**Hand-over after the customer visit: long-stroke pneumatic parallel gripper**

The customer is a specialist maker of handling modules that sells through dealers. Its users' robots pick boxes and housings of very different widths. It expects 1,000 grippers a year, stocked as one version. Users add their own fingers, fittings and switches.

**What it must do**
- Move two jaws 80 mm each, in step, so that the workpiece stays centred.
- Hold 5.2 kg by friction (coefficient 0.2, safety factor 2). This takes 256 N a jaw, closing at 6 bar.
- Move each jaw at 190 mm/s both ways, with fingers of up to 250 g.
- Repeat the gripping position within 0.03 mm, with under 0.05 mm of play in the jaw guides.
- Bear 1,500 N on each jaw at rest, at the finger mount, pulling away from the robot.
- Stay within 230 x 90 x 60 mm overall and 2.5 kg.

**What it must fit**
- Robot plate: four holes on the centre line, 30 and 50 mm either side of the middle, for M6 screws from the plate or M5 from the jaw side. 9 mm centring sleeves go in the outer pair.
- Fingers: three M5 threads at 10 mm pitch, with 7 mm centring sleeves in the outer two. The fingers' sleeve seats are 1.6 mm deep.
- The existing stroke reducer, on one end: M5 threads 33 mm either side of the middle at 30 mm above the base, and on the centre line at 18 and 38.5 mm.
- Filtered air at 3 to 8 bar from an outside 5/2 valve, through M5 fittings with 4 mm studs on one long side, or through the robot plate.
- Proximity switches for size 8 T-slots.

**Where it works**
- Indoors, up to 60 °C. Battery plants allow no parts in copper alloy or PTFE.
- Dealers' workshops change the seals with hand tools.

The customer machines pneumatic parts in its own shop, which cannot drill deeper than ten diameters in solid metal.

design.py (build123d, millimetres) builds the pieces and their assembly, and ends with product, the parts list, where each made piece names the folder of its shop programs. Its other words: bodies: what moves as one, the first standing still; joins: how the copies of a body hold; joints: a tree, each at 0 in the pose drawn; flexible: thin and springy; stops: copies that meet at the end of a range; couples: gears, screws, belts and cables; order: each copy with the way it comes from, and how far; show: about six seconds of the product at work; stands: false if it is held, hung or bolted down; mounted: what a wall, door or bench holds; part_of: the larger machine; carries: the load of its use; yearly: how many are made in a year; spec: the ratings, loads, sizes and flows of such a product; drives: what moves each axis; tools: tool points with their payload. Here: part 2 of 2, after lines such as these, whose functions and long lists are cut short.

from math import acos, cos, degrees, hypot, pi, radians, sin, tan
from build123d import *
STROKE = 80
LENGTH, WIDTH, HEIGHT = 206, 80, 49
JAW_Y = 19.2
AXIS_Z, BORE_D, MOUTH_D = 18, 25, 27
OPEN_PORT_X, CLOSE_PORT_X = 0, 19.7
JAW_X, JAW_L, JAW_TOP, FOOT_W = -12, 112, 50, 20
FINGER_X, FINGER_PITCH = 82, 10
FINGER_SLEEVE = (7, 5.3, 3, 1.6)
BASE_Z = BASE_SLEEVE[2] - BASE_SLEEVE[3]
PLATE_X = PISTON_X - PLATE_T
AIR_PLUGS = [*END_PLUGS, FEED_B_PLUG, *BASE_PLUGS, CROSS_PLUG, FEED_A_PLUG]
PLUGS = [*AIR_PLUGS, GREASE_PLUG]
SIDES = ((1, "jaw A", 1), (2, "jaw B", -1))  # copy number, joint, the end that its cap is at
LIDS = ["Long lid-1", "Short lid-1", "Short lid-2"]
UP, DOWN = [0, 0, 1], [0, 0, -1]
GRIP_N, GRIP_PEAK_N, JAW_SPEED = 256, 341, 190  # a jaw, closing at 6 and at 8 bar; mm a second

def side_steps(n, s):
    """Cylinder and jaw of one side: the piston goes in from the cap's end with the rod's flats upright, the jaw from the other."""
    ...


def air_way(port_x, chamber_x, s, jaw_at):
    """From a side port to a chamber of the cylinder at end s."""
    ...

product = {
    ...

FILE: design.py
    "order": [
        {"put": ["Housing-1"]},
        {"put": LIDS, "from": DOWN, "travel": 10},  # welded into the sawn bar, before its guides and bores are cut
        {"put": ["Pinion axle-1"], "from": UP, "travel": 30},
        *[{"put": [f"Plug M5-{k}"], "from": list(hole[1]), "travel": 12} for k, hole in enumerate(AIR_PLUGS, 1)],
        *[step for n, _, s in SIDES for step in side_steps(n, s)],
        *[{"put": [copy], "from": UP, "travel": 25} for copy in ("Shim-1", "Pinion-1", "Shim-2", "Pinion cover-1", f"Plug M5-{len(PLUGS)}")],
        {"put": [f"Finger sleeve-{k}" for k in (1, 2, 3, 4)], "from": UP, "travel": 10},
        {"put": ["Base sleeve-1", "Base sleeve-2"], "from": DOWN, "travel": 10},
    ],
    "show": [
        {"move": {"jaw A": STROKE}, "seconds": 1.6}, {"move": {"jaw A": STROKE}, "seconds": 0.5}, {"move": {"jaw A": 0}, "seconds": 1.6},
        {"move": {"jaw A": STROKE}, "seconds": 0.8}, {"move": {"jaw A": STROKE}, "seconds": 0.7}, {"move": {"jaw A": 0}, "seconds": 0.8},
    ],
    "stands": False,
    "mounted": ["Housing-1"],
    "part_of": "handling robot",
    "carries": [{"on": [f"Jaw-{n}"], "newtons": 1500} for n in (1, 2)],
    "spec": {
        "size": [LENGTH, WIDTH, BASE_Z + JAW_TOP + FINGER_SLEEVE[2] - FINGER_SLEEVE[3]],
        "grams": 2200,
        "mates": [["Housing-1", "M5"], ["Housing-1", "M6"], ["Jaw-1", "M5"], ["Jaw-2", "M5"]],
        "work": [{"drive": "jaw A", "by": "fluid", "out": "jaw A", "travel": STROKE, "newtons": GRIP_N, "rated": round(0.6 * pi * BORE_D ** 2 / 4)}],
        "loads": [{"in": "Housing-1", "bar": 8},
                  *[{"on": f"Jaw-{n}", "newtons": 1500, "way": UP, "at": [s * FINGER_X, -s * JAW_Y, BASE_Z + JAW_TOP]} for n, _, s in SIDES]],
        "flows": [*[air_way(CLOSE_PORT_X, PLATE_X, s, STROKE) for s in (1, -1)], *[air_way(OPEN_PORT_X, STROKE / 2, s, 0) for s in (1, -1)]],
    },
}
